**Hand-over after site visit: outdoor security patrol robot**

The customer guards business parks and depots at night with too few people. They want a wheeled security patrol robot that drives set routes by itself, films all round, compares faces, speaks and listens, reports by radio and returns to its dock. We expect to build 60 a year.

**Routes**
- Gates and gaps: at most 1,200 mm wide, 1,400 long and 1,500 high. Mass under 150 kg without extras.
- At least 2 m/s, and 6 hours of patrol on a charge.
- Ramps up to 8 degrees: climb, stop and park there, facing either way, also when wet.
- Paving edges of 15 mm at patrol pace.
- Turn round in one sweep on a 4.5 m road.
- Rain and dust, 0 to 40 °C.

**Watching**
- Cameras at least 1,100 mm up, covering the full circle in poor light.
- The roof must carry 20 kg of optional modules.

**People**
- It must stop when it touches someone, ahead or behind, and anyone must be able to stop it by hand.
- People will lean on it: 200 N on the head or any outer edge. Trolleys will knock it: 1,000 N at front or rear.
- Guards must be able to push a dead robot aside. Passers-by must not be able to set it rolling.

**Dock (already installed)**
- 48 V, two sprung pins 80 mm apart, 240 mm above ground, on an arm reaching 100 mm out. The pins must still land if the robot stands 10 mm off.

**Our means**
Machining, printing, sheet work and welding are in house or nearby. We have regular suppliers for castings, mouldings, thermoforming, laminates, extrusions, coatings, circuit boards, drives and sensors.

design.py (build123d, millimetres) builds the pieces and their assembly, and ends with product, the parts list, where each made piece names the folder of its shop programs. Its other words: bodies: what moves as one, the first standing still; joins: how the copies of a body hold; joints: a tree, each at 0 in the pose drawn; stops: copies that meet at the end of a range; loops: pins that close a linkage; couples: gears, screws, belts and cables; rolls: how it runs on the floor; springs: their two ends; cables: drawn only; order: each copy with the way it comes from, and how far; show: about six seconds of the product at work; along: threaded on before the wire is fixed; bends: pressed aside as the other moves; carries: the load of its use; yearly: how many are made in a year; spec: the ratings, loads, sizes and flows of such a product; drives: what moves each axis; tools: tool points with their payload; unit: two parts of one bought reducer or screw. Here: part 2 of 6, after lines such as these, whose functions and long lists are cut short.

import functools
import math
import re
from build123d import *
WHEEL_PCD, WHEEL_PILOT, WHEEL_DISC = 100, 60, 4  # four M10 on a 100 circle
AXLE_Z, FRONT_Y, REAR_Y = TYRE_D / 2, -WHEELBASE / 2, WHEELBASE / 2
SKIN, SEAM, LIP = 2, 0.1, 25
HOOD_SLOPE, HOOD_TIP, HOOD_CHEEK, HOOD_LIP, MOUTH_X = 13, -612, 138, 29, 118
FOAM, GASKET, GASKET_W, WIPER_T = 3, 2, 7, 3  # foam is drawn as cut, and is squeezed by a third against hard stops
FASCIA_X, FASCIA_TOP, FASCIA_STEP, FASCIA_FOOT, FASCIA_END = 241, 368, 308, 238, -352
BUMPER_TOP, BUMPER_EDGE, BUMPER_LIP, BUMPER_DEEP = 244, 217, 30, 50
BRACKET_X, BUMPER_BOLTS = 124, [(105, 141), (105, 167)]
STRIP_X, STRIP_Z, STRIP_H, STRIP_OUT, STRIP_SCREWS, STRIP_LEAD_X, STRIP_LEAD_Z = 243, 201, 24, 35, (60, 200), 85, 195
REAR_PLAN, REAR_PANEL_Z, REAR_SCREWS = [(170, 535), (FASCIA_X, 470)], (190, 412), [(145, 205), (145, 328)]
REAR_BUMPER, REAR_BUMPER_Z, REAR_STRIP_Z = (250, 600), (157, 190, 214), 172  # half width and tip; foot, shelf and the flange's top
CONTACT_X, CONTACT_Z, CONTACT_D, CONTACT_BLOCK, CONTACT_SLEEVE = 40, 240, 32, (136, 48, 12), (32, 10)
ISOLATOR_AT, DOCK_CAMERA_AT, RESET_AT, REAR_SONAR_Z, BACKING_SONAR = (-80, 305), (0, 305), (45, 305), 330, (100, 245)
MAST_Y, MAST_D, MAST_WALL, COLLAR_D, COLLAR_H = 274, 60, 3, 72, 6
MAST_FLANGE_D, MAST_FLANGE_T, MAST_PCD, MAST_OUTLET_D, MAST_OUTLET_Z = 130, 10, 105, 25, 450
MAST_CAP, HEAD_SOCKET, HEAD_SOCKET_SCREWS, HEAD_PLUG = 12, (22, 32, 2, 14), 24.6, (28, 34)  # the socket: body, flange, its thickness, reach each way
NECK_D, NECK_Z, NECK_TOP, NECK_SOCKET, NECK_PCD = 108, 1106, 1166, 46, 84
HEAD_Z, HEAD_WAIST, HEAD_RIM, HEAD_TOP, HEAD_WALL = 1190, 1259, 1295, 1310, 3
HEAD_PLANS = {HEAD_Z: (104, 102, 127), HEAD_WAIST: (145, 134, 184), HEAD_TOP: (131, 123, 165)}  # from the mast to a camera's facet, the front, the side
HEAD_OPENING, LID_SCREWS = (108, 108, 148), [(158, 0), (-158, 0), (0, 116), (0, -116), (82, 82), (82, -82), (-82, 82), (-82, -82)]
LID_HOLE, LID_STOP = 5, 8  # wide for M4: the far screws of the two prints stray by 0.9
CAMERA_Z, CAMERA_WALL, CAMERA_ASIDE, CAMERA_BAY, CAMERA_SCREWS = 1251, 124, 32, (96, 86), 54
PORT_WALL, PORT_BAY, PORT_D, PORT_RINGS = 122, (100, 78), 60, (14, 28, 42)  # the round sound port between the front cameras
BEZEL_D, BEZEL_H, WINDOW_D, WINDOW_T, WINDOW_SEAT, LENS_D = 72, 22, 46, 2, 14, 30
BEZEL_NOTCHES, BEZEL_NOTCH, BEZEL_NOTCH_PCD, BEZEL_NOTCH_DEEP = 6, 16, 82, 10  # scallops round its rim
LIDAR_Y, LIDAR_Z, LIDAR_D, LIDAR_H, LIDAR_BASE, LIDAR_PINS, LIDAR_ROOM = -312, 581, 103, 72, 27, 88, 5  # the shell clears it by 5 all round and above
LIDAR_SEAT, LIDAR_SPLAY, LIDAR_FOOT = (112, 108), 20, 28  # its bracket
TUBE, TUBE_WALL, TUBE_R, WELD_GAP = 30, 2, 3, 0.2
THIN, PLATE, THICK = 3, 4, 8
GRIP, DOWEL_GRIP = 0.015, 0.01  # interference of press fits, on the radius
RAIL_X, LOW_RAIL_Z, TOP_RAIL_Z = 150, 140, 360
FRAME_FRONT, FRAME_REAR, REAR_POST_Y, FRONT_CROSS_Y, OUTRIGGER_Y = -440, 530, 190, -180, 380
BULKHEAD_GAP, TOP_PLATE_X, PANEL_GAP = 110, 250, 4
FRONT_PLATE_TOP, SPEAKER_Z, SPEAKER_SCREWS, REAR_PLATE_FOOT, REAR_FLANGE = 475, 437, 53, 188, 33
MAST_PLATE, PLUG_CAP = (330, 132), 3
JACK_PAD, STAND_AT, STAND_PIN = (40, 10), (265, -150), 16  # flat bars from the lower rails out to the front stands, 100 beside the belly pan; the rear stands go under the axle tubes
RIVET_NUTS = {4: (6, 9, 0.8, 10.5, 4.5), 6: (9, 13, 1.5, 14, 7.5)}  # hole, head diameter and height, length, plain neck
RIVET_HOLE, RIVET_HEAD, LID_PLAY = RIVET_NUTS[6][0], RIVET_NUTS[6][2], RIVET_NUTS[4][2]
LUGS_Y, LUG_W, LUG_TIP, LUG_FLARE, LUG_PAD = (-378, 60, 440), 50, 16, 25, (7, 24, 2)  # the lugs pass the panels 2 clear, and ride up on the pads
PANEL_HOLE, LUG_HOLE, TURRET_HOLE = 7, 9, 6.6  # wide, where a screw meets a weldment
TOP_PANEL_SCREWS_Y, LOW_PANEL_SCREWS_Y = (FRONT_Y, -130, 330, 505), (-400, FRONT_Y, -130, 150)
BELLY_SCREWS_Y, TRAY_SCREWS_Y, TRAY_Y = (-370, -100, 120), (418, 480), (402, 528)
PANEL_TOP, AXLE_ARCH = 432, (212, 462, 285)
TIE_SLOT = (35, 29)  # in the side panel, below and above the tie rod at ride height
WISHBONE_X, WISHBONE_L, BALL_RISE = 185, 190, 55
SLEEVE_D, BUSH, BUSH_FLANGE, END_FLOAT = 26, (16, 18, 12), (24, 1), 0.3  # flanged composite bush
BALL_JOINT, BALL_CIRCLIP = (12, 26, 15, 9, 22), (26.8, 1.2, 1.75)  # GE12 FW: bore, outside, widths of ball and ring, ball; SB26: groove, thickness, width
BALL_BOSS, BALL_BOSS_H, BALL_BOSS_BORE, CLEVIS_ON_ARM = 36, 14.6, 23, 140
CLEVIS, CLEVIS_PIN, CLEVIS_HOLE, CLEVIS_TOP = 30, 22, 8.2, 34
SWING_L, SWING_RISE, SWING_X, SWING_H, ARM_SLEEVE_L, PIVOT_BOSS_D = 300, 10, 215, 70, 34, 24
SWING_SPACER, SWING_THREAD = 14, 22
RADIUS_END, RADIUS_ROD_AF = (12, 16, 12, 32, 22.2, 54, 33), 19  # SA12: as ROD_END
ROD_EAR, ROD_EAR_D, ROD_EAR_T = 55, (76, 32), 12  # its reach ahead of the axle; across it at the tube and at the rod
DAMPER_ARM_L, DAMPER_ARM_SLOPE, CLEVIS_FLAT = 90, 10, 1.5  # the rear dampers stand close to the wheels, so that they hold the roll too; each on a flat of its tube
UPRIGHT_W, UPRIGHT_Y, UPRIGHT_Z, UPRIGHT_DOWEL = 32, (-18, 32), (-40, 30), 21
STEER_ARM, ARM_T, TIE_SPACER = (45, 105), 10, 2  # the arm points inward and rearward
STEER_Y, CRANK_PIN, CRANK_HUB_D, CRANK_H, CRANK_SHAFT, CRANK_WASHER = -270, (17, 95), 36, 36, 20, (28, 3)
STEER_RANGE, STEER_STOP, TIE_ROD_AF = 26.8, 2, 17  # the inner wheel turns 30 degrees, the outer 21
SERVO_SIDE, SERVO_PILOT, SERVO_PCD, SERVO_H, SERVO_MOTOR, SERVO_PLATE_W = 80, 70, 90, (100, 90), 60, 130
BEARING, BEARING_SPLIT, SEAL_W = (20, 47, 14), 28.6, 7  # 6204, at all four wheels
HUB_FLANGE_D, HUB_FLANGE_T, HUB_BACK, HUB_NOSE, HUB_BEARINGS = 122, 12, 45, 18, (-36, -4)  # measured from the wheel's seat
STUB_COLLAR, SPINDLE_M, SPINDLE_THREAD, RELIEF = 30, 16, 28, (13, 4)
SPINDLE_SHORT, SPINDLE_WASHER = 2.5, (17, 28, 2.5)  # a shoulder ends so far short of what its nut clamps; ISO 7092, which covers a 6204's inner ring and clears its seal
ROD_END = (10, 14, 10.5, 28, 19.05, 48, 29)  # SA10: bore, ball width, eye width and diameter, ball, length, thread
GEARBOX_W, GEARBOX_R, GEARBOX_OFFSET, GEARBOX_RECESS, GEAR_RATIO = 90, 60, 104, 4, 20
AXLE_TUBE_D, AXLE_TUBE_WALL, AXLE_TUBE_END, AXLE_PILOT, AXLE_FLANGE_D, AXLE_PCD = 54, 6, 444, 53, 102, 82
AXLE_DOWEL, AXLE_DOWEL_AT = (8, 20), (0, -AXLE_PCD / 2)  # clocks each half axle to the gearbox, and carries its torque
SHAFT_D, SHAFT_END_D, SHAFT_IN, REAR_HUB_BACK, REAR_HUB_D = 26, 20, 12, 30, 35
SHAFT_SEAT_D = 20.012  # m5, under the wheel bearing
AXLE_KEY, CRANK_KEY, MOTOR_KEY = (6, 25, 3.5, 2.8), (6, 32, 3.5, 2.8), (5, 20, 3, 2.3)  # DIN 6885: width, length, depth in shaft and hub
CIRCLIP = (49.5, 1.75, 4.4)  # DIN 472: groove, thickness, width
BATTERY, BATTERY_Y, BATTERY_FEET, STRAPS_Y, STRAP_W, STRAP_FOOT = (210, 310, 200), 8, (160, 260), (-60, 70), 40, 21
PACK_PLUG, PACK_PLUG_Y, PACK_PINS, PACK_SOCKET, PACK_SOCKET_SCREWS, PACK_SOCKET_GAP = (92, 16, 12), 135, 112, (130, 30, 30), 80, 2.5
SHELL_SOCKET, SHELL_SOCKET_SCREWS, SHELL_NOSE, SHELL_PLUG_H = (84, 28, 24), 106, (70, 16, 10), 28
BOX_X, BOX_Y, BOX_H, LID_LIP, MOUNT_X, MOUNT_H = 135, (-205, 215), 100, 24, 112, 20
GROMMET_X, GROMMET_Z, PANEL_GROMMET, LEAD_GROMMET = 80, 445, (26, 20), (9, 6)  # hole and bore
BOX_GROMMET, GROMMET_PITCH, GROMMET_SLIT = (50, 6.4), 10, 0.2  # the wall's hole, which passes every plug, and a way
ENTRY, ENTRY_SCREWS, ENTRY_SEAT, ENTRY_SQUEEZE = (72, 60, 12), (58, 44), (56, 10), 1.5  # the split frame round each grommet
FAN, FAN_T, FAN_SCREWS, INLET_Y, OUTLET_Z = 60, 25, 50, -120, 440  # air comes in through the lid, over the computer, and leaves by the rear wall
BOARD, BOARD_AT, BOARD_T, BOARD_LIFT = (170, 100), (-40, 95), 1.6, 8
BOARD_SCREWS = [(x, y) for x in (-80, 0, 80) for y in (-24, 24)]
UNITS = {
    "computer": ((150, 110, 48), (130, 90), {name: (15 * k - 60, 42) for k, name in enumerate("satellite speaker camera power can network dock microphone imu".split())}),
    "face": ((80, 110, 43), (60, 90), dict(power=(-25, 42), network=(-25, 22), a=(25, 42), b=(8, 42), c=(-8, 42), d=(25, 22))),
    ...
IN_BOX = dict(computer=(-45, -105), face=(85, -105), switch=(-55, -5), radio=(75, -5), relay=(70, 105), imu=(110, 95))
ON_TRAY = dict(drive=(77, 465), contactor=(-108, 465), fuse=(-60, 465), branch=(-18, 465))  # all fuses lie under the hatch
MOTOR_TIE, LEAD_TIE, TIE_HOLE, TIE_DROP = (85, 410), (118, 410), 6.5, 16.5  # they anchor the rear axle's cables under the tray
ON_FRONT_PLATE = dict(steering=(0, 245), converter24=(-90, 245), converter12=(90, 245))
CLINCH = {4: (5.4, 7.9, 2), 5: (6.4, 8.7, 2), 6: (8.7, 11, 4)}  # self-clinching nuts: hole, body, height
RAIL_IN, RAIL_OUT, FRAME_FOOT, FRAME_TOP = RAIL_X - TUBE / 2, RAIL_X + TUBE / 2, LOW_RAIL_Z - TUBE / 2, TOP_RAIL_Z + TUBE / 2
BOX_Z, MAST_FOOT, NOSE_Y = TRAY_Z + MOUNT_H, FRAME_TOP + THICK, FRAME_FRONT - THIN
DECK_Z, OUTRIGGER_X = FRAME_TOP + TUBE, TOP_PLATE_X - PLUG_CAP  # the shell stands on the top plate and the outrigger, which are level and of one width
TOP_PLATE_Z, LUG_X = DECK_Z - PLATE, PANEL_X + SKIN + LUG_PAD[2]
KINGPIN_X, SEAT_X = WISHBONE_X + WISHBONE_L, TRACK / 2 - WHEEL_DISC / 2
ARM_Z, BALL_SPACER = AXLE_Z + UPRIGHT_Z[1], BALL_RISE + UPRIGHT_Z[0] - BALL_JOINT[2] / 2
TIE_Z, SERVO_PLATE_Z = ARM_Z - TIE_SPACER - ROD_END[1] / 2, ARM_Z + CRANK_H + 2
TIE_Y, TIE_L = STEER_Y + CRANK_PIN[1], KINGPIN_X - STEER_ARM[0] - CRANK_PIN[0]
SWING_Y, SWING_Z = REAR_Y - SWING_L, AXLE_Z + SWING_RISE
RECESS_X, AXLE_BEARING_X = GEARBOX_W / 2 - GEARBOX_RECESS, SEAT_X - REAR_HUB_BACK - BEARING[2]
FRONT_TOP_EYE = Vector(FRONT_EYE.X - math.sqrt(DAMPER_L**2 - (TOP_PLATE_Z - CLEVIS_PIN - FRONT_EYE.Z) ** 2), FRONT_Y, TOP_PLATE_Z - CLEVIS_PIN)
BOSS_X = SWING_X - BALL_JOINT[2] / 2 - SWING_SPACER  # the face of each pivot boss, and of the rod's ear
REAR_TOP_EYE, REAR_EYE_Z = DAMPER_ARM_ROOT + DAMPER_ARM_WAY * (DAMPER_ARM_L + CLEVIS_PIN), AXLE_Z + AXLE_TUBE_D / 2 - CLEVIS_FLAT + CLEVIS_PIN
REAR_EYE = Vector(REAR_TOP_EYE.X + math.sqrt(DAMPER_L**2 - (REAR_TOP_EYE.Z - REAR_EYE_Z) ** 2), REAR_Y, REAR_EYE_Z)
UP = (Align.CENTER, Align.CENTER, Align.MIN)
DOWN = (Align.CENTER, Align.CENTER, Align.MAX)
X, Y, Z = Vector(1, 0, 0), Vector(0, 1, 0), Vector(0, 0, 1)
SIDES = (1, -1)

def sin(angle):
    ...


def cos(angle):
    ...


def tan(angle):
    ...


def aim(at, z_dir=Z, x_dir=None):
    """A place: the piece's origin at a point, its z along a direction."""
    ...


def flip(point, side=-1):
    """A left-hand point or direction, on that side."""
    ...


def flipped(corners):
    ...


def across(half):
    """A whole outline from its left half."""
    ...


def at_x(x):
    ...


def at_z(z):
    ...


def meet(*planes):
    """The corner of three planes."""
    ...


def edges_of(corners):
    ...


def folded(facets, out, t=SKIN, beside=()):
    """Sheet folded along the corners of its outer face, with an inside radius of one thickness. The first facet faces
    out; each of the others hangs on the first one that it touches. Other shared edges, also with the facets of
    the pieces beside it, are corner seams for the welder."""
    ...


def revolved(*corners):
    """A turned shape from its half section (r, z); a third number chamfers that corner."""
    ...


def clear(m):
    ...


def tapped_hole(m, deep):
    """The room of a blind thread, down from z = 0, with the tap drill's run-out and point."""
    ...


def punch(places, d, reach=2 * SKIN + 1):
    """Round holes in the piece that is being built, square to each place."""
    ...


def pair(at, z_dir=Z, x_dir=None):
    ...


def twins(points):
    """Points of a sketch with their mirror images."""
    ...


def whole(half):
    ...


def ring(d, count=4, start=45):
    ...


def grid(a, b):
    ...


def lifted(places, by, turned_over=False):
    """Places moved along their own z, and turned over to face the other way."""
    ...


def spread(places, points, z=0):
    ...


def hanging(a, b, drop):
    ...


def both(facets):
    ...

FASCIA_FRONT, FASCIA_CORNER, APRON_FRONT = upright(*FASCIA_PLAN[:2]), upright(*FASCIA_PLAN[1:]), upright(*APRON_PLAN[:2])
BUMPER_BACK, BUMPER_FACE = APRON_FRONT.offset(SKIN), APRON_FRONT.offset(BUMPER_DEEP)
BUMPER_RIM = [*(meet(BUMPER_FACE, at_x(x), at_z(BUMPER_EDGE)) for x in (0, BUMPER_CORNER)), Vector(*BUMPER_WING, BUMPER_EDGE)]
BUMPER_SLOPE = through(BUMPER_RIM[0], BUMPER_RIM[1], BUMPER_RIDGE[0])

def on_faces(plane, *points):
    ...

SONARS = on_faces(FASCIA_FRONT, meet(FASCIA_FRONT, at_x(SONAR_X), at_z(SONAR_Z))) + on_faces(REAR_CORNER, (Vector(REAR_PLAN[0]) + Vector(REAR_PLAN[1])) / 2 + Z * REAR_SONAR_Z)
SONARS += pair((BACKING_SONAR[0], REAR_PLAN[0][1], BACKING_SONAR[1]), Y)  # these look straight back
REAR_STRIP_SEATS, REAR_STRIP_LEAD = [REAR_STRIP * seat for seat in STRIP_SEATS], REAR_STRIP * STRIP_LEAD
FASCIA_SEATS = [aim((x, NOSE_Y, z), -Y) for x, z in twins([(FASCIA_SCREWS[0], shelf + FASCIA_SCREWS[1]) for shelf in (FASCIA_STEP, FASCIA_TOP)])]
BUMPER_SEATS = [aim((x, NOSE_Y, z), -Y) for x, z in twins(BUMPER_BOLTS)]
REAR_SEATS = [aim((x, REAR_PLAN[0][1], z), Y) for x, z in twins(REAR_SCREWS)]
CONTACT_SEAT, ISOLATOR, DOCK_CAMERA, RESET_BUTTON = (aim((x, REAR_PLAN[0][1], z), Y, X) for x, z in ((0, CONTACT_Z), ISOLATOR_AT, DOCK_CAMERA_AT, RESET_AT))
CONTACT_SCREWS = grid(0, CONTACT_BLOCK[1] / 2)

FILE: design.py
def make_bumper_bracket():
    under, inside, web = BUMPER_SLOPE.offset(-THIN - SEAM), BUMPER_FACE.offset(-THIN - SEAM), at_x(BRACKET_X)
    foot, top = Vector(BRACKET_X, NOSE_Y, FRAME_FOOT + 2), Vector(BRACKET_X, NOSE_Y, BUMPER_EDGE - BUMPER_LIP - 4)
    arm = [foot, top, meet(under, web, APRON_FRONT.offset(12)), meet(under, web, inside.offset(-8)), meet(inside, web, at_z(BUMPER_EDGE - 8)), meet(inside, web, at_z(BUMPER_EDGE - BUMPER_LIP + 2))]
    with BuildPart() as bracket:
        add(folded([across([foot, top]), arm, flipped(arm)], Y, THIN))
        punch(BUMPER_SEATS, clear(8))
    return bracket.part


def make_rear_panel():
    rim, drop = [Vector(*p, REAR_PANEL_Z[1]) for p in REAR_PLAN], REAR_PANEL_Z[1] - REAR_PANEL_Z[0]
    with BuildPart() as panel:
        add(folded([hanging(rim[0], flip(rim[0]), drop), *both([hanging(*rim, drop)])], Y))
        punch(REAR_SEATS, clear(6))
        punch([*SONARS[2:], DOCK_CAMERA, RESET_BUTTON], clear(16))
        punch([ISOLATOR], 22.2)
        punch(spread([CONTACT_SEAT], grid(2 * CONTACT_X, 0)), CONTACT_SLEEVE[0] + 0.5)
        punch(spread([CONTACT_SEAT], CONTACT_SCREWS), clear(3))
    return panel.part


def make_rear_bumper():  # holds the rear strip out beyond the tail, under the dock's contact arm
    (half, tip), (foot, shelf, top) = REAR_BUMPER, REAR_BUMPER_Z
    rim = [Vector(0, tip, shelf), Vector(half, tip + BUMPER_RIM[0].Y - meet(BUMPER_FACE, at_x(half), at_z(0)).Y, shelf), Vector(half, REAR_PLAN[0][1] + THIN, shelf)]
    with BuildPart() as bumper:
        add(folded([across(rim), *both([hanging(*rim[:2], shelf - foot)]), hanging(rim[2], flip(rim[2]), shelf - top)], Z, THIN))
        punch(REAR_SEATS[:2], clear(6))
        punch(REAR_STRIP_SEATS, clear(4))
        punch([REAR_STRIP_LEAD], 8)
    return bumper.part


def make_contact_block():
    with BuildPart() as block:
        with BuildSketch():
            RectangleRounded(*CONTACT_BLOCK[:2], 10)
        extrude(amount=CONTACT_BLOCK[2])
        chamfer(block.faces().sort_by(Axis.Z)[-1].edges(), 3)
        with Locations(*grid(2 * CONTACT_X, 0)):  # sleeves that keep the studs off the panel, and take the boots
            Cylinder(CONTACT_SLEEVE[0] / 2, CONTACT_SLEEVE[1], align=DOWN)
            Cylinder(8.4 / 2, 4 * CONTACT_BLOCK[2], mode=Mode.SUBTRACT)
        with Locations(*CONTACT_SCREWS):
            Cylinder(1.15, 9.5, align=UP, mode=Mode.SUBTRACT)
    return block.part


CONTACT_STUD = CONTACT_BLOCK[2] + CONTACT_SLEEVE[1] + 19


def make_charging_contact():
    return revolved((0, 5), (CONTACT_D / 2, 5, 2), (CONTACT_D / 2, 0), (4, 0), (4, -CONTACT_STUD, 1), (0, -CONTACT_STUD))


# ---------------------------------------------------------------- frame


def tube(length, start=0, tall=TUBE):
    """Box tube along y."""
    with BuildPart() as bar:
        with BuildSketch(Plane.XZ.offset(-start)):
            RectangleRounded(TUBE, tall, TUBE_R)
            RectangleRounded(TUBE - 2 * TUBE_WALL, tall - 2 * TUBE_WALL, TUBE_R - TUBE_WALL, mode=Mode.SUBTRACT)
        extrude(amount=-length)
    return bar.part


def make_upper_rail():
    with BuildPart() as rail:
        add(tube(FRAME_REAR - FRAME_FRONT, FRAME_FRONT))
        punch([aim((0, y, 0), X) for y in LUGS_Y + TOP_PANEL_SCREWS_Y], RIVET_HOLE, TUBE)
        punch([Pos(0, y, TUBE / 2) for y in TRAY_SCREWS_Y], RIVET_HOLE)
    return rail.part


def make_lower_rail():
    with BuildPart() as rail:
        add(tube(REAR_POST_Y + TUBE / 2 - FRAME_FRONT, FRAME_FRONT))
        punch([aim((0, y, 0), X) for y in LOW_PANEL_SCREWS_Y], RIVET_HOLE, TUBE)
        punch([Pos(0, y, -TUBE / 2) for y in BELLY_SCREWS_Y], RIVET_HOLE)
    return rail.part


POST_L = TOP_RAIL_Z - LOW_RAIL_Z - TUBE


def make_post():
    with BuildPart() as post:
        add(tube(POST_L))
        punch([aim((0, SWING_Z - LOW_RAIL_Z - TUBE / 2, 0), X)], PIVOT_BOSS_D + 2 * WELD_GAP, TUBE)
        punch([Pos(0, POST_L / 2, TUBE / 2)], 5)  # vent
    return post.part


def make_cross_tube():
    with BuildPart() as cross:
        add(tube(2 * RAIL_IN, -RAIL_IN))
        punch([Pos(0, side * MOUNT_X, TUBE / 2) for side in SIDES], RIVET_HOLE)
    return cross.part


def make_outrigger():
    with BuildPart() as bar:
        add(tube(2 * OUTRIGGER_X, -OUTRIGGER_X))
        punch([Pos(*p, TUBE / 2) for p in grid(0, SHELL_SOCKET_SCREWS)], RIVET_NUTS[4][0])
    return bar.part


def make_damper_arm():
    """Mitred to the upper rail; the rear damper's clevis shuts its other end."""
    with BuildPart() as arm:
        add(tube(DAMPER_ARM_L + TUBE, -TUBE))
        split(bisect_by=Plane(origin=(0, 0, 0), z_dir=(0, cos(DAMPER_ARM_SLOPE), sin(DAMPER_ARM_SLOPE))), keep=Keep.TOP)
        punch([Pos(0, DAMPER_ARM_L - TUBE / 2, -TUBE / 2)], 5)  # vent and drain
    return arm.part


JACK_PAD_X = (RAIL_IN - STAND_AT[0], JACK_PAD[0] / 2)  # its ends, from the stand


def make_jack_pad():
    with BuildPart() as pad:
        with Locations((JACK_PAD_X[0], 0, 0)):
            Box(JACK_PAD_X[1] - JACK_PAD_X[0], *JACK_PAD, align=(Align.MIN, Align.CENTER, Align.MAX))
        punch([Location()], STAND_PIN, JACK_PAD[1])  # for the stand's spigot
    return pad.part


def feet(name, at=(0, 0)):
    return [(at[0] + x, at[1] + y) for x, y in grid(*UNITS[name][1])]


def holes(points, d):
    """Round holes in the sketch that is being drawn."""
    with Locations(*points):
        Circle(d / 2, mode=Mode.SUBTRACT)


def window(at, wide, high, radius=12):
    with Locations(at):
        RectangleRounded(wide, high, radius, mode=Mode.SUBTRACT)


def make_front_plate():
    with BuildPart() as plate:
        with BuildSketch() as flat:
            Polygon(*whole([(RAIL_OUT, FRAME_FOOT), (RAIL_OUT, FRAME_TOP + 25), (MOUTH_X - 4, FRONT_PLATE_TOP)]), align=None)
            fillet(flat.vertices(), TUBE_R)
            holes(twins(BUMPER_BOLTS), clear(8))
            holes([(seat.position.X, seat.position.Z) for seat in FASCIA_SEATS], CLINCH[6][0])
            holes([p for name, at in ON_FRONT_PLATE.items() for p in feet(name, at)], clear(4))
            holes([(x, SPEAKER_Z + z) for x, z in grid(SPEAKER_SCREWS, SPEAKER_SCREWS)], clear(4))
            for k in range(-2, 3):  # slots for the loudspeaker
                window((0, SPEAKER_Z + 9 * k), 52 - 4 * k * k, 5, 2)
            holes([(STRIP_LEAD_X, STRIP_LEAD_Z)], LEAD_GROMMET[0])
            window((0, FASCIA_TOP - 17), 150, 22, 8)  # for the fascia's leads
        extrude(amount=THIN)
    return plate.part


def make_rear_plate():  # carries the rear bumper and the dock's contacts; its two flanges are welded under the rails
    middle, high, under = (REAR_PLATE_FOOT + FRAME_TOP) / 2, FRAME_TOP - REAR_PLATE_FOOT, FRAME_TOP - TUBE
    bend = [Vector(RAIL_OUT, REAR_PLATE_FOOT), Vector(RAIL_OUT, under)]
    with BuildPart() as plate:
        add(folded([across(bend), *both([hanging(*bend, -REAR_FLANGE)])], -Z, THIN))
        with BuildSketch():  # its head shuts the rails' ends
            with Locations((0, TOP_RAIL_Z)):
                RectangleRounded(2 * RAIL_OUT, TUBE, TUBE_R)
        extrude(amount=THIN)
        with BuildSketch():
            with Locations((0, middle - 4)):
                RectangleRounded(2 * RAIL_IN - 10, high - 48, 12)
            with Locations(*twins([(RAIL_OUT, under - THIN / 2)])):  # bend reliefs, which the seams fill
                SlotOverall(5 * THIN, THIN)
        extrude(amount=2.5 * THIN, mode=Mode.SUBTRACT)
        punch(twins(REAR_SCREWS), CLINCH[6][0])
    return plate.part


def make_bulkhead():
    low, high, ear, notch = AXLE_Z - BALL_RISE, AXLE_Z + BALL_RISE, WISHBONE_X + 19, TUBE / 2 + WELD_GAP
    reach = FRONT_Y + BULKHEAD_GAP / 2 + PLATE - STEER_Y
    stop = reach * tan(STEER_RANGE + STEER_STOP) + CRANK_HUB_D / 2 / cos(STEER_RANGE + STEER_STOP)
    with BuildPart() as plate:
        with BuildSketch() as flat:
            Polygon(*whole([(RAIL_X - notch, FRAME_FOOT), (RAIL_X - notch, LOW_RAIL_Z + notch), (RAIL_X + notch, LOW_RAIL_Z + notch), (RAIL_X + notch, low - 18), (ear, low - 18),
                            (ear, high + 20), (WISHBONE_X, high + 70), (TOP_PLATE_X, TOP_PLATE_Z - 18), (TOP_PLATE_X, TOP_PLATE_Z)]), align=None)
            fillet(flat.vertices().filter_by(lambda v: abs(v.X) > WISHBONE_X - 1 and v.Y < TOP_PLATE_Z - 1 or v.Y < low), 10)
            for at in twins([(RAIL_X, TOP_RAIL_Z)]):
                window(at, 2 * notch, 2 * notch, TUBE_R)
            holes(twins([(WISHBONE_X, low), (WISHBONE_X, high)]), 8.4)
            holes(twins([(FRONT_TOP_EYE.X, FRONT_TOP_EYE.Z)]), 20)  # for the damper's bolt and its key
            window((0, ARM_Z - 12), 2 * stop, 58, 4)  # its sides are the crank's hard stops
            window((0, 315), 2 * RAIL_IN - 40, 125)
            for at in twins([(105, 200)]):
                window(at, 60, 56)
        extrude(amount=PLATE)
    return plate.part


LIDAR_FOOT_X = LIDAR_SEAT[0] / 2 + (LIDAR_Z - TOP_PLATE_Z - PLATE - SKIN) * tan(LIDAR_SPLAY)
LIDAR_BOLTS = grid(2 * LIDAR_FOOT_X + LIDAR_FOOT + 4, 70)


def make_top_plate():
    with BuildPart() as plate:
        with BuildSketch():
            RectangleRounded(2 * TOP_PLATE_X, BULKHEAD_GAP + PLATE, 3)
            window((0, STEER_Y - FRONT_Y - 3), 180, SERVO_SIDE + 10, 6)
            holes(LIDAR_BOLTS, CLINCH[6][0])
        extrude(amount=PLATE)
    return plate.part


ANGLE_RING_D, READER_X, READER_SCREWS = 57, 46, 28  # the angle encoder's reader stands beside the crank


def make_servo_plate():
    with BuildPart() as plate:
        with BuildSketch():
            with Locations((0, FRONT_Y - STEER_Y)):
                Rectangle(SERVO_PLATE_W, BULKHEAD_GAP)
            Circle(SERVO_PILOT / 2 + 0.15, mode=Mode.SUBTRACT)
            holes(ring(SERVO_PCD), clear(6))
            holes([(READER_X, y) for _, y in grid(0, READER_SCREWS)], 3)
        extrude(amount=THICK)
    return plate.part


MAST_DOWEL = (MAST_PCD / 2, 0)


def make_mast_plate():
    with BuildPart() as plate:
        with BuildSketch():
            RectangleRounded(*MAST_PLATE, 6)
            holes(ring(MAST_PCD), 8)
            holes([MAST_DOWEL], 6 - 2 * DOWEL_GRIP)
            Circle(MAST_D / 2 - MAST_WALL, mode=Mode.SUBTRACT)
            for at in twins([(102, 0)]):
                window(at, 54, 84)
        extrude(amount=THICK)
    return plate.part


def make_pack_plate():  # reaches forward from the rear cross tube, over the battery's plug
    back, front = REAR_POST_Y - TUBE / 2 - BATTERY_Y - PACK_PLUG_Y, -PACK_SOCKET[1] / 2
    with BuildPart() as plate:
        with BuildSketch() as flat:
            Polygon(*whole([(PACK_SOCKET[0] / 2, front), (PACK_SOCKET[0] / 2, back)]), align=None)
            fillet(flat.vertices().group_by(Axis.Y)[0], 6)
            holes(grid(PACK_SOCKET_SCREWS, 0), clear(4))
        extrude(amount=PLATE)
    return plate.part


PIVOT_BOSS_L = BOSS_X - RAIL_IN + 5


def make_pivot_boss():
    with BuildPart() as boss:
        add(revolved((0, 0), (PIVOT_BOSS_D / 2, 0), (PIVOT_BOSS_D / 2, -PIVOT_BOSS_L, 1), (0, -PIVOT_BOSS_L)))
        add(tapped_hole(12, SWING_THREAD), mode=Mode.SUBTRACT)
    return boss.part


def make_clevis():
    half = CLEVIS / 2
    cheek = [(-half, half, 0), (half, half, 0), (half, half, CLEVIS_TOP), (-half, half, CLEVIS_TOP)]
    other = [(x, -y, z) for x, y, z in cheek]
    with BuildPart() as clevis:
        add(folded([[*cheek[:2], *other[1::-1]], cheek, other], -Z, THIN))
        punch([aim((0, 0, CLEVIS_PIN), Y)], CLEVIS_HOLE, CLEVIS)
    return clevis.part


# ---------------------------------------------------------------- front suspension and steering

PIVOT_TUBE_L = BULKHEAD_GAP - 2 * BUSH_FLANGE[1] - END_FLOAT


def make_pivot_tube():
    """Reamed for two bushes."""
    half = PIVOT_TUBE_L / 2
    return revolved((BUSH[1] / 2, half, 0.5), (SLEEVE_D / 2, half), (SLEEVE_D / 2, -half), (BUSH[1] / 2, -half, 0.5))


def make_wishbone_plate():
    half = [(SLEEVE_D / 2, 44), (SLEEVE_D / 2 + 14, 44), (WISHBONE_L - 10, BALL_BOSS / 2)]
    with BuildPart() as plate:
        with BuildSketch():
            Polygon(*half, *((x, -y) for x, y in reversed(half)), align=None)
            holes([(WISHBONE_L, 0)], BALL_BOSS + 2 * SEAM)
            with BuildSketch(mode=Mode.PRIVATE) as relief:
                Polygon((32, -26), (98, -8), (98, 8), (32, 26), align=None)
                fillet(relief.vertices(), 6)
            add(relief.sketch, mode=Mode.SUBTRACT)
        extrude(amount=THICK / 2, both=True)
    return plate.part


BALL_GROOVE = (-BALL_JOINT[3] / 2 - BALL_CIRCLIP[1] - 0.1, -BALL_JOINT[3] / 2)


def cup(high):
    """The cup of a spherical bearing, which is pressed in against a shoulder; a snap ring shuts the other end."""
    seat, groove, r, half, shoulder = (BALL_JOINT[1] - GRIP) / 2, BALL_CIRCLIP[0] / 2, BALL_BOSS / 2, high / 2, BALL_JOINT[3] / 2
    return revolved((seat, -half, 0.4), (r, -half, 0.5), (r, half), (BALL_BOSS_BORE / 2, half), (BALL_BOSS_BORE / 2, shoulder), (seat, shoulder),
                    (seat, BALL_GROOVE[1]), (groove, BALL_GROOVE[1]), (groove, BALL_GROOVE[0]), (seat, BALL_GROOVE[0]))


def make_ball_boss():  # the wheel's load presses the bearing against the shoulder
    return cup(BALL_BOSS_H)


def make_pivot_pin():
    with BuildPart() as pin:
        add(revolved((0, BULKHEAD_GAP / 2), (BUSH[0] / 2 - 0.025, BULKHEAD_GAP / 2, 0.5), (BUSH[0] / 2 - 0.025, -BULKHEAD_GAP / 2, 0.5), (0, -BULKHEAD_GAP / 2)))
        with Locations(*(aim(Z * side * BULKHEAD_GAP / 2, Z * side) for side in SIDES)):
            add(tapped_hole(8, 19), mode=Mode.SUBTRACT)
    return pin.part


def make_upright():
    with BuildPart() as block:
        with Locations((0, UPRIGHT_Y[0], UPRIGHT_Z[0])):
            Box(UPRIGHT_W, UPRIGHT_Y[1] - UPRIGHT_Y[0], UPRIGHT_Z[1] - UPRIGHT_Z[0], align=(Align.CENTER, Align.MIN, Align.MIN))
        Cylinder(6, 2 * BALL_RISE, mode=Mode.SUBTRACT)  # M12 for both ball joints
        punch([aim((0, 0, 0), X)], BEARING[0], UPRIGHT_W)
        chamfer(block.edges().filter_by(GeomType.CIRCLE).filter_by(lambda edge: abs(edge.arc_center.X) > 1), 0.5)
        with Locations((0, UPRIGHT_DOWEL, 0)):
            Cylinder(4 - DOWEL_GRIP, 2 * BALL_RISE, mode=Mode.SUBTRACT)  # dowel of the steering arm
    return block.part


SPINDLE_END = SEAT_X + HUB_BEARINGS[1] + BEARING[2] - KINGPIN_X
STUB_SHOULDER = SEAT_X + HUB_BEARINGS[0] - KINGPIN_X


def spindle(shoulder, sense=1):
    """The corners of a threaded end, from its shoulder over the relief to the axis."""
    r, relief = SPINDLE_M / 2, shoulder + sense * RELIEF[1]
    return [(RELIEF[0] / 2, shoulder), (RELIEF[0] / 2, relief), (r, relief), (r, shoulder + sense * SPINDLE_THREAD, 1.5), (0, shoulder + sense * SPINDLE_THREAD)]


STUB_ENDS = (SPINDLE_SHORT - UPRIGHT_W / 2, SPINDLE_END - SPINDLE_SHORT)  # each washer reaches past the relief, onto the thread


def make_stub_axle():
    seat, collar = BEARING[0] / 2 - 0.01, STUB_COLLAR / 2
    return revolved(*spindle(STUB_ENDS[0], -1)[::-1], (seat, STUB_ENDS[0], 0.5), (seat, UPRIGHT_W / 2), (collar, UPRIGHT_W / 2, 0.5), (collar, STUB_SHOULDER, 1.5), (seat, STUB_SHOULDER),
                    (seat, STUB_ENDS[1], 0.5), *spindle(STUB_ENDS[1]))


def make_steering_arm():
    tip = (-STEER_ARM[0], STEER_ARM[1])
    with BuildPart() as arm:
        with BuildSketch():
            SlotCenterPoint((0, UPRIGHT_DOWEL / 2), (0, UPRIGHT_DOWEL), UPRIGHT_W)
            SlotCenterPoint((tip[0] / 2, (UPRIGHT_DOWEL + tip[1]) / 2), tip, UPRIGHT_W - 4)
            holes([(0, 0)], 12.2)
            holes([(0, UPRIGHT_DOWEL)], 8.05)
            holes([tip], 10)
        extrude(amount=ARM_T / 2, both=True)
    return arm.part

def spacer(m, high):
    """Leaves a ball joint room to tilt. It is of tempered steel, as its narrow end bears the screw's whole preload."""
    foot = min(2, high / 2)
    return revolved((m / 2 + 0.1, 0), (m - 2, 0), (m - 2, foot), (0.65 * m, high - foot / 2), (0.65 * m, high), (m / 2 + 0.1, high))


def make_ball_spacer():
    return spacer(12, BALL_SPACER)


def make_tie_spacer():
    return spacer(10, TIE_SPACER)


def make_swing_spacer():
    return spacer(12, SWING_SPACER)


def wheel_flange():
    """The corners of a hub's flange, from its back to its pilot."""
    return [(HUB_FLANGE_D / 2, -HUB_FLANGE_T, 0.5), (HUB_FLANGE_D / 2, 0, 0.5), (WHEEL_PILOT / 2 - 0.1, 0)]


def make_front_hub():
    bore, barrel, inner = (BEARING[1] - GRIP) / 2, WHEEL_PILOT / 2, HUB_BEARINGS[0] + BEARING[2]
    with BuildPart() as hub:
        add(revolved((bore, -HUB_BACK, 0.5), (barrel, -HUB_BACK, 1), (barrel, -HUB_FLANGE_T), *wheel_flange(), (barrel - 0.1, HUB_NOSE, 1), (bore, HUB_NOSE, 0.5),
                     (bore, HUB_BEARINGS[1]), (bore - 3, HUB_BEARINGS[1]), (bore - 3, inner), (bore, inner)))
        punch([Pos(*p) for p in ring(WHEEL_PCD)], 10, 2 * HUB_FLANGE_T)
    return hub.part


BEARING_GAP = HUB_BEARINGS[1] - HUB_BEARINGS[0] - BEARING[2]


def make_crank_washer():
    r, t = CRANK_WASHER[0] / 2, CRANK_WASHER[1]
    return revolved((clear(6) / 2, 0), (r, 0), (r, t, 0.5), (clear(6) / 2, t))


def make_bearing_spacer():
    return revolved((10.1, 0), (13.5, 0), (13.5, BEARING_GAP, 0.5), (10.1, BEARING_GAP))


TIE_ROD_IN, RADIUS_ROD_IN = (end[5] - end[6] + 8 for end in (ROD_END, RADIUS_END))  # from a ball's centre to the rod
TIE_ROD_THREAD, RADIUS_ROD_THREAD = 26, 30


def hex_rod(across_flats, length, m, deep):
    with BuildPart() as rod:
        with BuildSketch():
            RegularPolygon(across_flats / 2, 6, major_radius=False)
        extrude(amount=length)
        with Locations(Pos(0, 0, length), Rot(180, 0, 0)):
            add(tapped_hole(m, deep), mode=Mode.SUBTRACT)
    return rod.part


def make_tie_rod():
    """Both threads are right-handed: the toe is set by half turns of a rod end, 0.4 degrees each."""
    return hex_rod(TIE_ROD_AF, TIE_L - 2 * TIE_ROD_IN, ROD_END[0], TIE_ROD_THREAD)


def keyway(bore, key, start, length):
    """A hub's keyway toward +y, in the piece that is being built."""
    with Locations((0, 0, start)):
        Box(key[0], bore / 2 + key[3], length, align=(Align.CENTER, Align.MIN, Align.MIN), mode=Mode.SUBTRACT)


def make_crank():
    (x, y), half, eye = CRANK_PIN, CRANK_HUB_D / 2, 13
    with BuildPart() as crank:
        with BuildSketch() as flat:
            Polygon(*whole([(half, 0), (half, y - 24), (x + eye, y - 9), (x + eye, y + eye)]), align=None)
            fillet([corner for corner in flat.vertices() if corner.Y > 0], 10)
        extrude(amount=ARM_T)
        Cylinder(half, CRANK_H, align=UP)
        with Locations((0, 0, CRANK_H)):
            CounterSinkHole(CRANK_SHAFT / 2, CRANK_SHAFT / 2 + 0.5, counter_sink_angle=90)
        keyway(CRANK_SHAFT, CRANK_KEY, 0, CRANK_H)
        punch([Pos(*p) for p in twins([CRANK_PIN])], 10, CRANK_H)
    return crank.part


# ---------------------------------------------------------------- rear axle


AXLE_SEAT_D = BEARING[1] + 0.02  # H7: the outer ring stands still, and slides in up to its shoulder
CIRCLIP_GROOVE = (AXLE_BEARING_X + BEARING[2], AXLE_BEARING_X + BEARING[2] + CIRCLIP[1] + 0.1)


def make_axle_tube():
    """The half shaft is semi-floating: one bearing at the wheel, and the side gear at its other end. The pilot ends short of
    the gearbox's recess, so that the flange alone seats. Flange, pilot and bearing seat are finished after all welding."""
    seat, waist, outside, pilot, groove = AXLE_SEAT_D / 2, AXLE_TUBE_D / 2 - AXLE_TUBE_WALL, AXLE_TUBE_D / 2, AXLE_PILOT / 2 - 0.03, CIRCLIP[0] / 2
    start, (first, last) = RECESS_X + 0.5, CIRCLIP_GROOVE
    with BuildPart() as axle:
        add(revolved((waist, start), (pilot, start, 0.5), (pilot, GEARBOX_W / 2), (outside, GEARBOX_W / 2), (outside, AXLE_TUBE_END), (seat, AXLE_TUBE_END, 0.5),
                     (seat, last), (groove, last), (groove, first), (seat, first), (seat, AXLE_BEARING_X), (waist, AXLE_BEARING_X)))
        with Locations((outside - CLEVIS_FLAT, 0, REAR_EYE.X)):  # seat of the damper's clevis
            Box(AXLE_TUBE_WALL, AXLE_TUBE_D, CLEVIS + 2 * WELD_GAP, align=(Align.MIN, Align.CENTER, Align.CENTER), mode=Mode.SUBTRACT)
    return axle.part


def make_axle_flange():
    with BuildPart() as flange:
        with BuildSketch():
            Circle(AXLE_FLANGE_D / 2)
            Circle(AXLE_TUBE_D / 2 + WELD_GAP, mode=Mode.SUBTRACT)
            holes(ring(AXLE_PCD), clear(8))
            holes([AXLE_DOWEL_AT], AXLE_DOWEL[0] - 2 * DOWEL_GRIP)
        extrude(amount=THICK)
    return flange.part


SWING_ENDS = (-SWING_L - 36, 42)  # the rear plug stays clear of the brake's release ring


def make_trailing_arm():
    with BuildPart() as arm:
        add(tube(SWING_ENDS[1] - SWING_ENDS[0], SWING_ENDS[0], SWING_H))
        punch([aim((0, 0, 0), X)], AXLE_TUBE_D + 2 * WELD_GAP, TUBE)
        punch([aim((0, -SWING_L, SWING_RISE), X)], BALL_BOSS + 2 * WELD_GAP, TUBE)
    return arm.part


def make_arm_sleeve():
    return cup(ARM_SLEEVE_L)


def make_rod_ear():
    """Slid over the right axle tube and welded; its tapped hole is toward +x."""
    big, small = (d / 2 for d in ROD_EAR_D)
    taper = math.degrees(math.asin((big - small) / ROD_EAR))
    flank = [(x + r * sin(taper), r * cos(taper)) for x, r in ((0, big), (ROD_EAR, small))]
    with BuildPart() as ear:
        with BuildSketch():
            with BuildLine():
                for side in SIDES:
                    Line(*((x, side * y) for x, y in flank))
                for (x, y), tip in zip(flank, (-big, ROD_EAR + small)):
                    ThreePointArc((x, y), (tip, 0), (x, -y))
            make_face()
            holes([(0, 0)], AXLE_TUBE_D + 2 * WELD_GAP)
            holes([(ROD_EAR, 0)], RADIUS_END[0])
        extrude(amount=-ROD_EAR_T)
    return ear.part


RADIUS_X = BOSS_X + SWING_SPACER + RADIUS_END[1] / 2
RADIUS_BALLS = [Vector(-RADIUS_X, SWING_Y, SWING_Z), Vector(-RADIUS_X, REAR_Y - ROD_EAR, AXLE_Z)]  # on the frame, on the axle
RADIUS_ROD_L = (RADIUS_BALLS[1] - RADIUS_BALLS[0]).length - 2 * RADIUS_ROD_IN


def make_radius_rod():
    """Both threads are right-handed: the axle is squared to the welded frame by half turns of a rod end, 0.12 degrees each."""
    return hex_rod(RADIUS_ROD_AF, RADIUS_ROD_L, RADIUS_END[0], RADIUS_ROD_THREAD)


REAR_HUB_NOSE = 10
SHAFT_STEPS = (GEARBOX_W / 2 + 1, SEAT_X - REAR_HUB_BACK, SEAT_X + REAR_HUB_NOSE - SPINDLE_SHORT)
SHAFT_KEYS = ((SHAFT_IN + SHAFT_STEPS[0]) / 2, (SHAFT_STEPS[1] + SHAFT_STEPS[2]) / 2)


def key_seat(d, key, z):
    """The place of a key on a shaft along z, toward +y."""
    return aim((0, d / 2 - key[2], z), Y, Z)


def cut_key_seats(d, key, heights):
    with BuildSketch(*(key_seat(d, key, z) for z in heights)) as seats:
        SlotOverall(key[1], key[0])
    extrude(seats.sketch, amount=key[0], mode=Mode.SUBTRACT)


def make_half_shaft():
    """The hub nut clamps the hub and the bearing's inner ring against the shoulder."""
    end, seat, full = SHAFT_END_D / 2 - 0.01, SHAFT_SEAT_D / 2, SHAFT_D / 2
    with BuildPart() as shaft:
        add(revolved((0, SHAFT_IN), (end, SHAFT_IN, 1), (end, SHAFT_STEPS[0]), (full, SHAFT_STEPS[0], 0.5), (full, AXLE_BEARING_X, 0.3), (seat, AXLE_BEARING_X), (seat, SHAFT_STEPS[1]),
                     (end, SHAFT_STEPS[1] + 1), (end, SHAFT_STEPS[2], 0.5), *spindle(SHAFT_STEPS[2])))
        cut_key_seats(SHAFT_END_D, AXLE_KEY, SHAFT_KEYS)
    return shaft.part


def make_rear_hub():
    bore = SHAFT_END_D / 2
    with BuildPart() as hub:
        add(revolved((bore, -REAR_HUB_BACK, 0.5), (REAR_HUB_D / 2, -REAR_HUB_BACK, 3.5), (REAR_HUB_D / 2, -HUB_FLANGE_T), *wheel_flange(), (WHEEL_PILOT / 2 - 0.1, REAR_HUB_NOSE, 1), (bore, REAR_HUB_NOSE, 0.5)))
        keyway(SHAFT_END_D, AXLE_KEY, -REAR_HUB_BACK, REAR_HUB_BACK + REAR_HUB_NOSE)
        punch([Pos(*p) for p in ring(WHEEL_PCD)], 10, 2 * HUB_FLANGE_T)
    return hub.part


# ---------------------------------------------------------------- panels, trays and the control box

STRAP_X = BATTERY[0] / 2 + THIN + 2.5
STRAP_PAD, STRAP_PAD_X = 36, 80
STRAP_SECTION = [(STRAP_X - 1, BATTERY[2] + GASKET + THIN), (STRAP_X + 1, THIN), (STRAP_X + STRAP_FOOT, THIN)]  # its outer face
STRAP_SCREWS = twins([(STRAP_X + STRAP_FOOT - 8, y) for y in STRAPS_Y])


SIDE_LEAD = (REAR_PLAN[1][1] + 12, REAR_SONAR_Z - 4)  # for the corner sonars; the shell's leads pass over the top plate and the outrigger
WELL = BULKHEAD_GAP / 2 + PLATE + PANEL_GAP  # from the front axle to the nose and side panels


def make_belly_pan():
    with BuildPart() as pan:
        with BuildSketch():
            with Locations((0, (FRAME_FRONT + REAR_POST_Y + TUBE / 2) / 2)):
                RectangleRounded(2 * RAIL_OUT - 4, REAR_POST_Y + TUBE / 2 - FRAME_FRONT - 4, 8)
            holes(twins([(RAIL_X, y) for y in BELLY_SCREWS_Y]), PANEL_HOLE)
            holes([(x, BATTERY_Y + y) for x, y in grid(*BATTERY_FEET)], 14.5)  # the battery's feet stand in these
            holes(STRAP_SCREWS, CLINCH[5][0])
            for at in twins([(RAIL_OUT, STAND_AT[1])]):  # it drops past the jack pads
                window(at, 2 * TUBE + 12, JACK_PAD[0] + 12, 3)
        extrude(amount=-THIN)
    return pan.part


def make_battery_strap():
    strips = [[Vector(x, y * STRAP_W / 2, z) for (x, z), y in zip((a, b, b, a), (1, 1, -1, -1))] for a, b in zip([whole(STRAP_SECTION)[-1], *STRAP_SECTION], STRAP_SECTION)]
    with BuildPart() as strap:
        add(folded([strips[0], *both(strips[1:])], Z, THIN))
        punch([Pos(x, 0, 0) for x, _ in STRAP_SCREWS[:2]], clear(5))
    return strap.part


def make_strap_pad():
    with BuildPart() as pad:
        with BuildSketch():
            RectangleRounded(STRAP_PAD, STRAP_PAD, 3)
        extrude(amount=FOAM)
    return pad.part


def make_side_panel():
    front, tie, arch, half = FRONT_Y + WELL, TIE_Y + 20, AXLE_ARCH, TUBE / 2 + PANEL_GAP
    sill, head = TIE_Z - TIE_SLOT[0], TIE_Z + TIE_SLOT[1]
    slots = [corner for y, z in ((OUTRIGGER_Y, FRAME_TOP - PANEL_GAP), (REAR_Y, REAR_TOP_EYE.Z - CLEVIS_PIN))  # for the outrigger, and for the damper's arm and clevis
             for corner in ((y + half, PANEL_TOP), (y + half, z), (y - half, z), (y - half, PANEL_TOP))]
    with BuildPart() as panel:
        with BuildSketch() as flat:
            Polygon((front, FRAME_FOOT), (arch[0], FRAME_FOOT), (arch[0], arch[2] - 40), (arch[0] + 40, arch[2]), (arch[1], arch[2]), (arch[1], REAR_PANEL_Z[0]), (FRAME_REAR - 2, REAR_PANEL_Z[0]),
                    (FRAME_REAR - 2, PANEL_TOP), *slots, (front, PANEL_TOP), (front, head), (tie, head), (tie, sill), (front, sill), align=None)
            fillet(flat.vertices(), 3)
            holes([(SWING_Y, SWING_Z)], PIVOT_BOSS_D + 12)
            holes([SIDE_LEAD], PANEL_GROMMET[0])
            holes([(y, TOP_RAIL_Z) for y in LUGS_Y[1:] + TOP_PANEL_SCREWS_Y[1:]] + [(y, LOW_RAIL_Z) for y in LOW_PANEL_SCREWS_Y[2:]], PANEL_HOLE)
        extrude(amount=SKIN / 2, both=True)
    return panel.part


def make_nose_panel():
    back = FRONT_Y - WELL
    with BuildPart() as panel:
        with BuildSketch():
            with Locations(((FRAME_FRONT + back) / 2, (FRAME_FOOT + PANEL_TOP) / 2)):
                RectangleRounded(back - FRAME_FRONT, PANEL_TOP - FRAME_FOOT, 3)
            holes([(LUGS_Y[0], TOP_RAIL_Z), (LOW_PANEL_SCREWS_Y[0], LOW_RAIL_Z)], PANEL_HOLE)
        extrude(amount=SKIN / 2, both=True)
    return panel.part


def make_well_panel():  # keeps the front tyre's spray from the steering
    top = TOP_PLATE_Z - PANEL_GAP
    with BuildPart() as panel:
        with BuildSketch():
            with Locations((FRONT_Y, (FRAME_FOOT + top) / 2)):
                RectangleRounded(BULKHEAD_GAP - 2 * PANEL_GAP, top - FRAME_FOOT, 3)
            holes([(FRONT_Y, TOP_RAIL_Z), (FRONT_Y, LOW_RAIL_Z)], PANEL_HOLE)
        extrude(amount=SKIN / 2, both=True)
    return panel.part


def make_power_tray():
    with BuildPart() as plate:
        with BuildSketch():
            with Locations((0, sum(TRAY_Y) / 2)):
                RectangleRounded(2 * RAIL_OUT - 4, TRAY_Y[1] - TRAY_Y[0], 6)
            holes(twins([(RAIL_X, y) for y in TRAY_SCREWS_Y]), PANEL_HOLE)
            holes([p for name, at in ON_TRAY.items() for p in feet(name, at)], clear(4))
            holes([MOTOR_TIE, LEAD_TIE], TIE_HOLE)
        extrude(amount=SKIN)
    return plate.part


def pan_facets(x, ys, z, drop):
    rim = [Vector(x, ys[0], z), Vector(x, ys[1], z), Vector(-x, ys[1], z), Vector(-x, ys[0], z)]
    return [rim, *(hanging(a, b, drop) for a, b in edges_of(rim))]


BOX_MOUNTS = twins([(MOUNT_X, y) for y in (FRONT_CROSS_Y, REAR_POST_Y)])
BOX_ENDS = [aim((0, y, 0), Y * side, X * -side) for y, side in zip(BOX_Y, (-1, 1))]
GROMMETS, LID_TOP = spread(BOX_ENDS, twins([(GROMMET_X, GROMMET_Z)])), BOX_Z + BOX_H + GASKET + SKIN
ENTRY_BOLTS = spread(GROMMETS, grid(*ENTRY_SCREWS))
INLET, OUTLET = FAN_SEATS = [aim((0, INLET_Y, LID_TOP), Z, Y), BOX_ENDS[1] * Pos(0, OUTLET_Z)]
FAN_BOLTS = [(FAN_SCREWS / 2, FAN_SCREWS / 2), (-FAN_SCREWS / 2, -FAN_SCREWS / 2)]
LID_SEATS = [seat for y in (BOX_Y[0] + 36, BOX_Y[1] - 36) for seat in pair((BOX_X, y, BOX_Z + BOX_H - 12), X)]
STANDOFFS = [Pos(BOARD_AT[0] + x, BOARD_AT[1] + y, BOX_Z) for x, y in BOARD_SCREWS]


def make_control_box():
    """Its corners are welded shut and dressed."""
    with BuildPart() as box:
        add(folded(pan_facets(BOX_X, BOX_Y, BOX_Z, -BOX_H), -Z))
        punch([Pos(*p, BOX_Z) for p in BOX_MOUNTS], clear(6))
        punch([Pos(*p, BOX_Z) for name, at in IN_BOX.items() for p in feet(name, at)] + spread([OUTLET], FAN_BOLTS), clear(4))
        punch(STANDOFFS, 4.2)
        punch(GROMMETS, BOX_GROMMET[0])
        punch(ENTRY_BOLTS, CLINCH[4][0])
        punch([OUTLET], FAN - 4)
        punch(LID_SEATS, RIVET_NUTS[4][0])
    return box.part


def make_box_lid():
    """It is pressed down on its gasket, and its lips, which spring to suit, are screwed onto the heads of the rivet nuts."""
    out = SKIN + LID_PLAY
    with BuildPart() as lid:
        add(folded(pan_facets(BOX_X + out, (BOX_Y[0] - out, BOX_Y[1] + out), LID_TOP, LID_LIP), Z))
        punch(LID_SEATS, 5)
        punch([INLET], FAN - 4)
        punch(spread([INLET], FAN_BOLTS), clear(4))
    return lid.part


def make_box_gasket():
    with BuildPart() as gasket:
        with BuildSketch():
            with Locations((0, sum(BOX_Y) / 2)):
                Rectangle(2 * BOX_X, BOX_Y[1] - BOX_Y[0])
                RectangleRounded(2 * (BOX_X - GASKET_W), BOX_Y[1] - BOX_Y[0] - 2 * GASKET_W, 3, mode=Mode.SUBTRACT)
        extrude(amount=-FOAM)
    return gasket.part


def make_chassis_board():
    with BuildPart() as board:
        with BuildSketch():
            Rectangle(*BOARD)
            holes(BOARD_SCREWS, 3.2)
        extrude(amount=BOARD_T)
    return board.part


def make_lidar_bracket():
    foot_z = TOP_PLATE_Z + PLATE + SKIN
    top, heel, toe = ([Vector(x, y + s * long / 2, z) for s in SIDES] for x, y, long, z in (
        (LIDAR_SEAT[0] / 2, LIDAR_Y, LIDAR_SEAT[1], LIDAR_Z), (LIDAR_FOOT_X, FRONT_Y, LIDAR_SEAT[1], foot_z), (LIDAR_FOOT_X + LIDAR_FOOT, FRONT_Y, LIDAR_SEAT[1], foot_z)))
    legs = [top + heel[::-1], heel + toe[::-1]]
    leg = Plane(origin=sum(legs[0], Vector()) / 4, z_dir=(cos(LIDAR_SPLAY), 0, sin(LIDAR_SPLAY)))
    with BuildPart() as bracket:
        add(folded([across(top), *both(legs)], Z))
        punch([Pos(0, LIDAR_Y, LIDAR_Z)], clear(6))
        punch([Pos(x, LIDAR_Y + y, LIDAR_Z) for x, y in grid(0, LIDAR_PINS)], 4.2)
        punch([Pos(x, FRONT_Y + y, foot_z) for x, y in LIDAR_BOLTS], clear(6))
        punch(on_faces(leg, leg.origin), 60)
    return bracket.part


# ---------------------------------------------------------------- mast and head

MAST_L = NECK_Z + NECK_SOCKET - MAST_FOOT
MAST_PIN_HOLE, MAST_PIN = 8.5, aim((0, MAST_D / 2, MAST_L - NECK_SOCKET / 2), Y)


def make_mast():
    with BuildPart() as mast:
        Cylinder(MAST_D / 2, MAST_L, align=UP)
        Cylinder(MAST_D / 2 - MAST_WALL, MAST_L, align=UP, mode=Mode.SUBTRACT)
        punch([aim((MAST_D / 2, 0, MAST_OUTLET_Z - MAST_FOOT), X)], MAST_OUTLET_D, 10)  # the head's cables leave here
        punch([MAST_PIN], MAST_PIN_HOLE, 6)  # for the neck's pin screw
    return mast.part


def make_mast_flange():
    with BuildPart() as flange:
        with BuildSketch():
            Circle(MAST_FLANGE_D / 2)
            Circle(MAST_D / 2 + WELD_GAP, mode=Mode.SUBTRACT)
            holes(ring(MAST_PCD), clear(8))
            holes([MAST_DOWEL], 6.1)
        extrude(amount=MAST_FLANGE_T)
    return flange.part


def make_mast_cap():  # carries the head's socket in the top of the mast
    bore, r = HEAD_SOCKET[0] / 2 + 0.3, MAST_D / 2 - MAST_WALL - 0.2
    with BuildPart() as cap:
        add(revolved((bore, -MAST_CAP), (r, -MAST_CAP, 1), (r, 0), (bore, 0, 0.5)))
        punch([Pos(*p) for p in grid(HEAD_SOCKET_SCREWS, HEAD_SOCKET_SCREWS)], 2.3, MAST_CAP)
    return cap.part


NECK_H, NECK_GRUB, NECK_PIN = NECK_TOP - NECK_Z, 20, 25
NECK_GRUBS = [aim((0, 0, NECK_SOCKET / 2), (cos(a), sin(a), 0)) for a in (45, 135, 90)]  # two clamp the mast, the last passes through its wall
NECK_BOLTS = ring(NECK_PCD, start=0)


def make_neck():
    bore = MAST_D / 2 + 0.25
    with BuildPart() as neck:
        add(revolved((bore, 0, 1), (NECK_D / 2, 0, 4), (NECK_D / 2, NECK_H, 0.8), (25, NECK_H, 0.5), (25, NECK_SOCKET), (bore, NECK_SOCKET)))
        with Locations(*(Pos(*p, NECK_H) for p in NECK_BOLTS)):
            add(tapped_hole(5, 12), mode=Mode.SUBTRACT)
        with Locations(*NECK_GRUBS):  # M8 set screws
            Cylinder(4, NECK_D, align=UP, mode=Mode.SUBTRACT)
    return neck.part


def head_plan(z, less=0):
    """The head's sizes at a height."""
    low, high = (HEAD_Z, HEAD_WAIST) if z < HEAD_WAIST else (HEAD_WAIST, HEAD_TOP)
    return [a + (b - a) * (z - low) / (high - low) - less for a, b in zip(HEAD_PLANS[low], HEAD_PLANS[high])]


def octagon(z, sizes):
    flat, nose, side = sizes
    across_corner = flat * math.sqrt(2)
    with BuildSketch(Plane.XY.offset(z), mode=Mode.PRIVATE) as plan:
        Polygon(*whole([(across_corner - nose, -nose), (side, side - across_corner), (side, across_corner - side), (across_corner - nose, nose)]), align=None)
    return plan.sketch


def head_body(heights, less=0):
    with BuildPart() as body:
        loft([octagon(z, head_plan(z, less)) for z in heights], ruled=True)
    return body.part


CAMERA_SEATS = [aim((0, 0, CAMERA_Z), (cos(a), sin(a), 0), (-sin(a), cos(a), 0)) * Pos(s * CAMERA_ASIDE, 0, CAMERA_WALL) for a, s in ((-45, 1), (45, -1), (135, 1), (-135, -1))]
PORT = aim((0, -PORT_WALL, CAMERA_Z - (CAMERA_BAY[1] - PORT_BAY[1]) / 2), -Y, X)
HEAD_FLOOR, LID_Z = HEAD_Z + HEAD_WALL, HEAD_RIM + GASKET


def make_head_housing():
    wide, high = CAMERA_BAY
    with BuildPart() as room:
        add(head_body((HEAD_FLOOR, HEAD_WAIST, HEAD_RIM - 4), HEAD_WALL + 0.5))
        with Locations(*lifted(CAMERA_SEATS, -HEAD_WALL)):
            Box(wide + 2 * HEAD_WALL, high + 20, 40, align=UP, mode=Mode.SUBTRACT)
            Box(wide - 2 * HEAD_WALL, high - 2 * HEAD_WALL - 2, 30, align=DOWN)
        with Locations(*lifted([PORT], -HEAD_WALL - 1)):
            Box(PORT_BAY[0] + 2 * HEAD_WALL, PORT_BAY[1] + 20, 40, align=UP, mode=Mode.SUBTRACT)
            Box(PORT_BAY[0] - 2 * HEAD_WALL, PORT_BAY[1] - 2 * HEAD_WALL - 2, 20, align=DOWN)
        with Locations(*(Pos(*p, HEAD_RIM) for p in LID_SCREWS)):
            Cylinder(6, 14, align=DOWN, mode=Mode.SUBTRACT)
        extrude(octagon(HEAD_RIM, HEAD_OPENING), amount=-8)
    with BuildPart() as housing:
        add(head_body((HEAD_Z, HEAD_WAIST, HEAD_RIM)))
        with Locations(*CAMERA_SEATS):  # a bay with an upright wall for each camera
            Box(wide, high + 20, 40, align=UP, mode=Mode.SUBTRACT)
            Box(wide, high, 30, align=DOWN)
        with Locations(PORT):
            Box(*PORT_BAY, 40, align=UP, mode=Mode.SUBTRACT)
            Box(*PORT_BAY, 20, align=DOWN)
            Cone(PORT_D / 2 - 4, PORT_D / 2, 1.5, align=DOWN, mode=Mode.SUBTRACT)
        with BuildSketch(PORT * Pos(0, 0, -1.5)):  # raised rings in the port
            for d in reversed(PORT_RINGS):
                Circle(d / 2 + 1.5)
                Circle(d / 2 - 1.5, mode=Mode.SUBTRACT)
        extrude(amount=1.5)
        add(revolved((0, NECK_TOP), (NECK_D / 2, NECK_TOP, 0.8), (NECK_D / 2, HEAD_Z), (0, HEAD_Z)))
        add(room.part, mode=Mode.SUBTRACT)
        add(revolved((0, NECK_TOP), (25, NECK_TOP), (25, NECK_TOP + 6), (NECK_D / 2 - 4, NECK_TOP + 6), (NECK_D / 2 - 4, HEAD_FLOOR), (0, HEAD_FLOOR)), mode=Mode.SUBTRACT)
        punch([Pos(*p, NECK_TOP) for p in NECK_BOLTS], clear(5), 7)
        punch(CAMERA_SEATS, LENS_D + 0.6)
        punch(spread(CAMERA_SEATS, grid(CAMERA_SCREWS, 0)), clear(3))
        punch([PORT], 3, 2 * HEAD_WALL)
        with Locations(*(Pos(*p, HEAD_RIM) for p in LID_SCREWS)):  # for M4 inserts
            Cylinder(2.5, 10, align=DOWN, mode=Mode.SUBTRACT)
    return housing.part


def make_head_gasket():
    with BuildPart() as gasket:
        extrude(octagon(HEAD_RIM, [CAMERA_WALL - 0.5, *head_plan(HEAD_RIM, 1)[1:]]), amount=FOAM)
        extrude(octagon(HEAD_RIM, HEAD_OPENING), amount=FOAM, mode=Mode.SUBTRACT)
        punch([Pos(*p, HEAD_RIM) for p in LID_SCREWS], LID_STOP + 0.4)
    return gasket.part


def make_head_lid():
    with BuildPart() as lid:
        add(head_body((LID_Z, HEAD_TOP)))
        extrude(octagon(LID_Z, HEAD_OPENING), amount=HEAD_TOP - LID_Z - HEAD_WALL, mode=Mode.SUBTRACT)
        with Locations((0, 0, HEAD_TOP - HEAD_WALL)):  # ribs
            Box(2 * HEAD_OPENING[2], HEAD_WALL, 9, align=DOWN)
            with GridLocations(60, 0, 2, 1):
                Box(HEAD_WALL, 2 * HEAD_OPENING[1], 9, align=DOWN)
        with Locations(*(Pos(*p, LID_Z) for p in LID_SCREWS)):  # stops that set the gasket's squeeze
            Cylinder(LID_STOP / 2, GASKET, align=DOWN)
        with Locations(*(Pos(*p, HEAD_TOP) for p in LID_SCREWS)):
            CounterBoreHole(LID_HOLE / 2, 4, HEAD_TOP - LID_Z - 5)
    return lid.part


def make_bezel():
    seat, rim = WINDOW_D / 2 + 0.1, BEZEL_D / 2
    with BuildPart() as bezel:
        add(revolved((LENS_D / 2 + 1, 0), (rim, 0), (rim, BEZEL_H, 1.5), (rim - 5, BEZEL_H), (seat, WINDOW_SEAT + WINDOW_T + 1), (seat, WINDOW_SEAT), (LENS_D / 2 + 1, WINDOW_SEAT)))
        with Locations(*lifted([Pos(*p) for p in grid(CAMERA_SCREWS, 0)], 0, True)):
            add(tapped_hole(3, 8), mode=Mode.SUBTRACT)
        punch([Pos(*p, BEZEL_H) for p in ring(BEZEL_NOTCH_PCD, BEZEL_NOTCHES, 0)], BEZEL_NOTCH, BEZEL_NOTCH_DEEP)
    return bezel.part
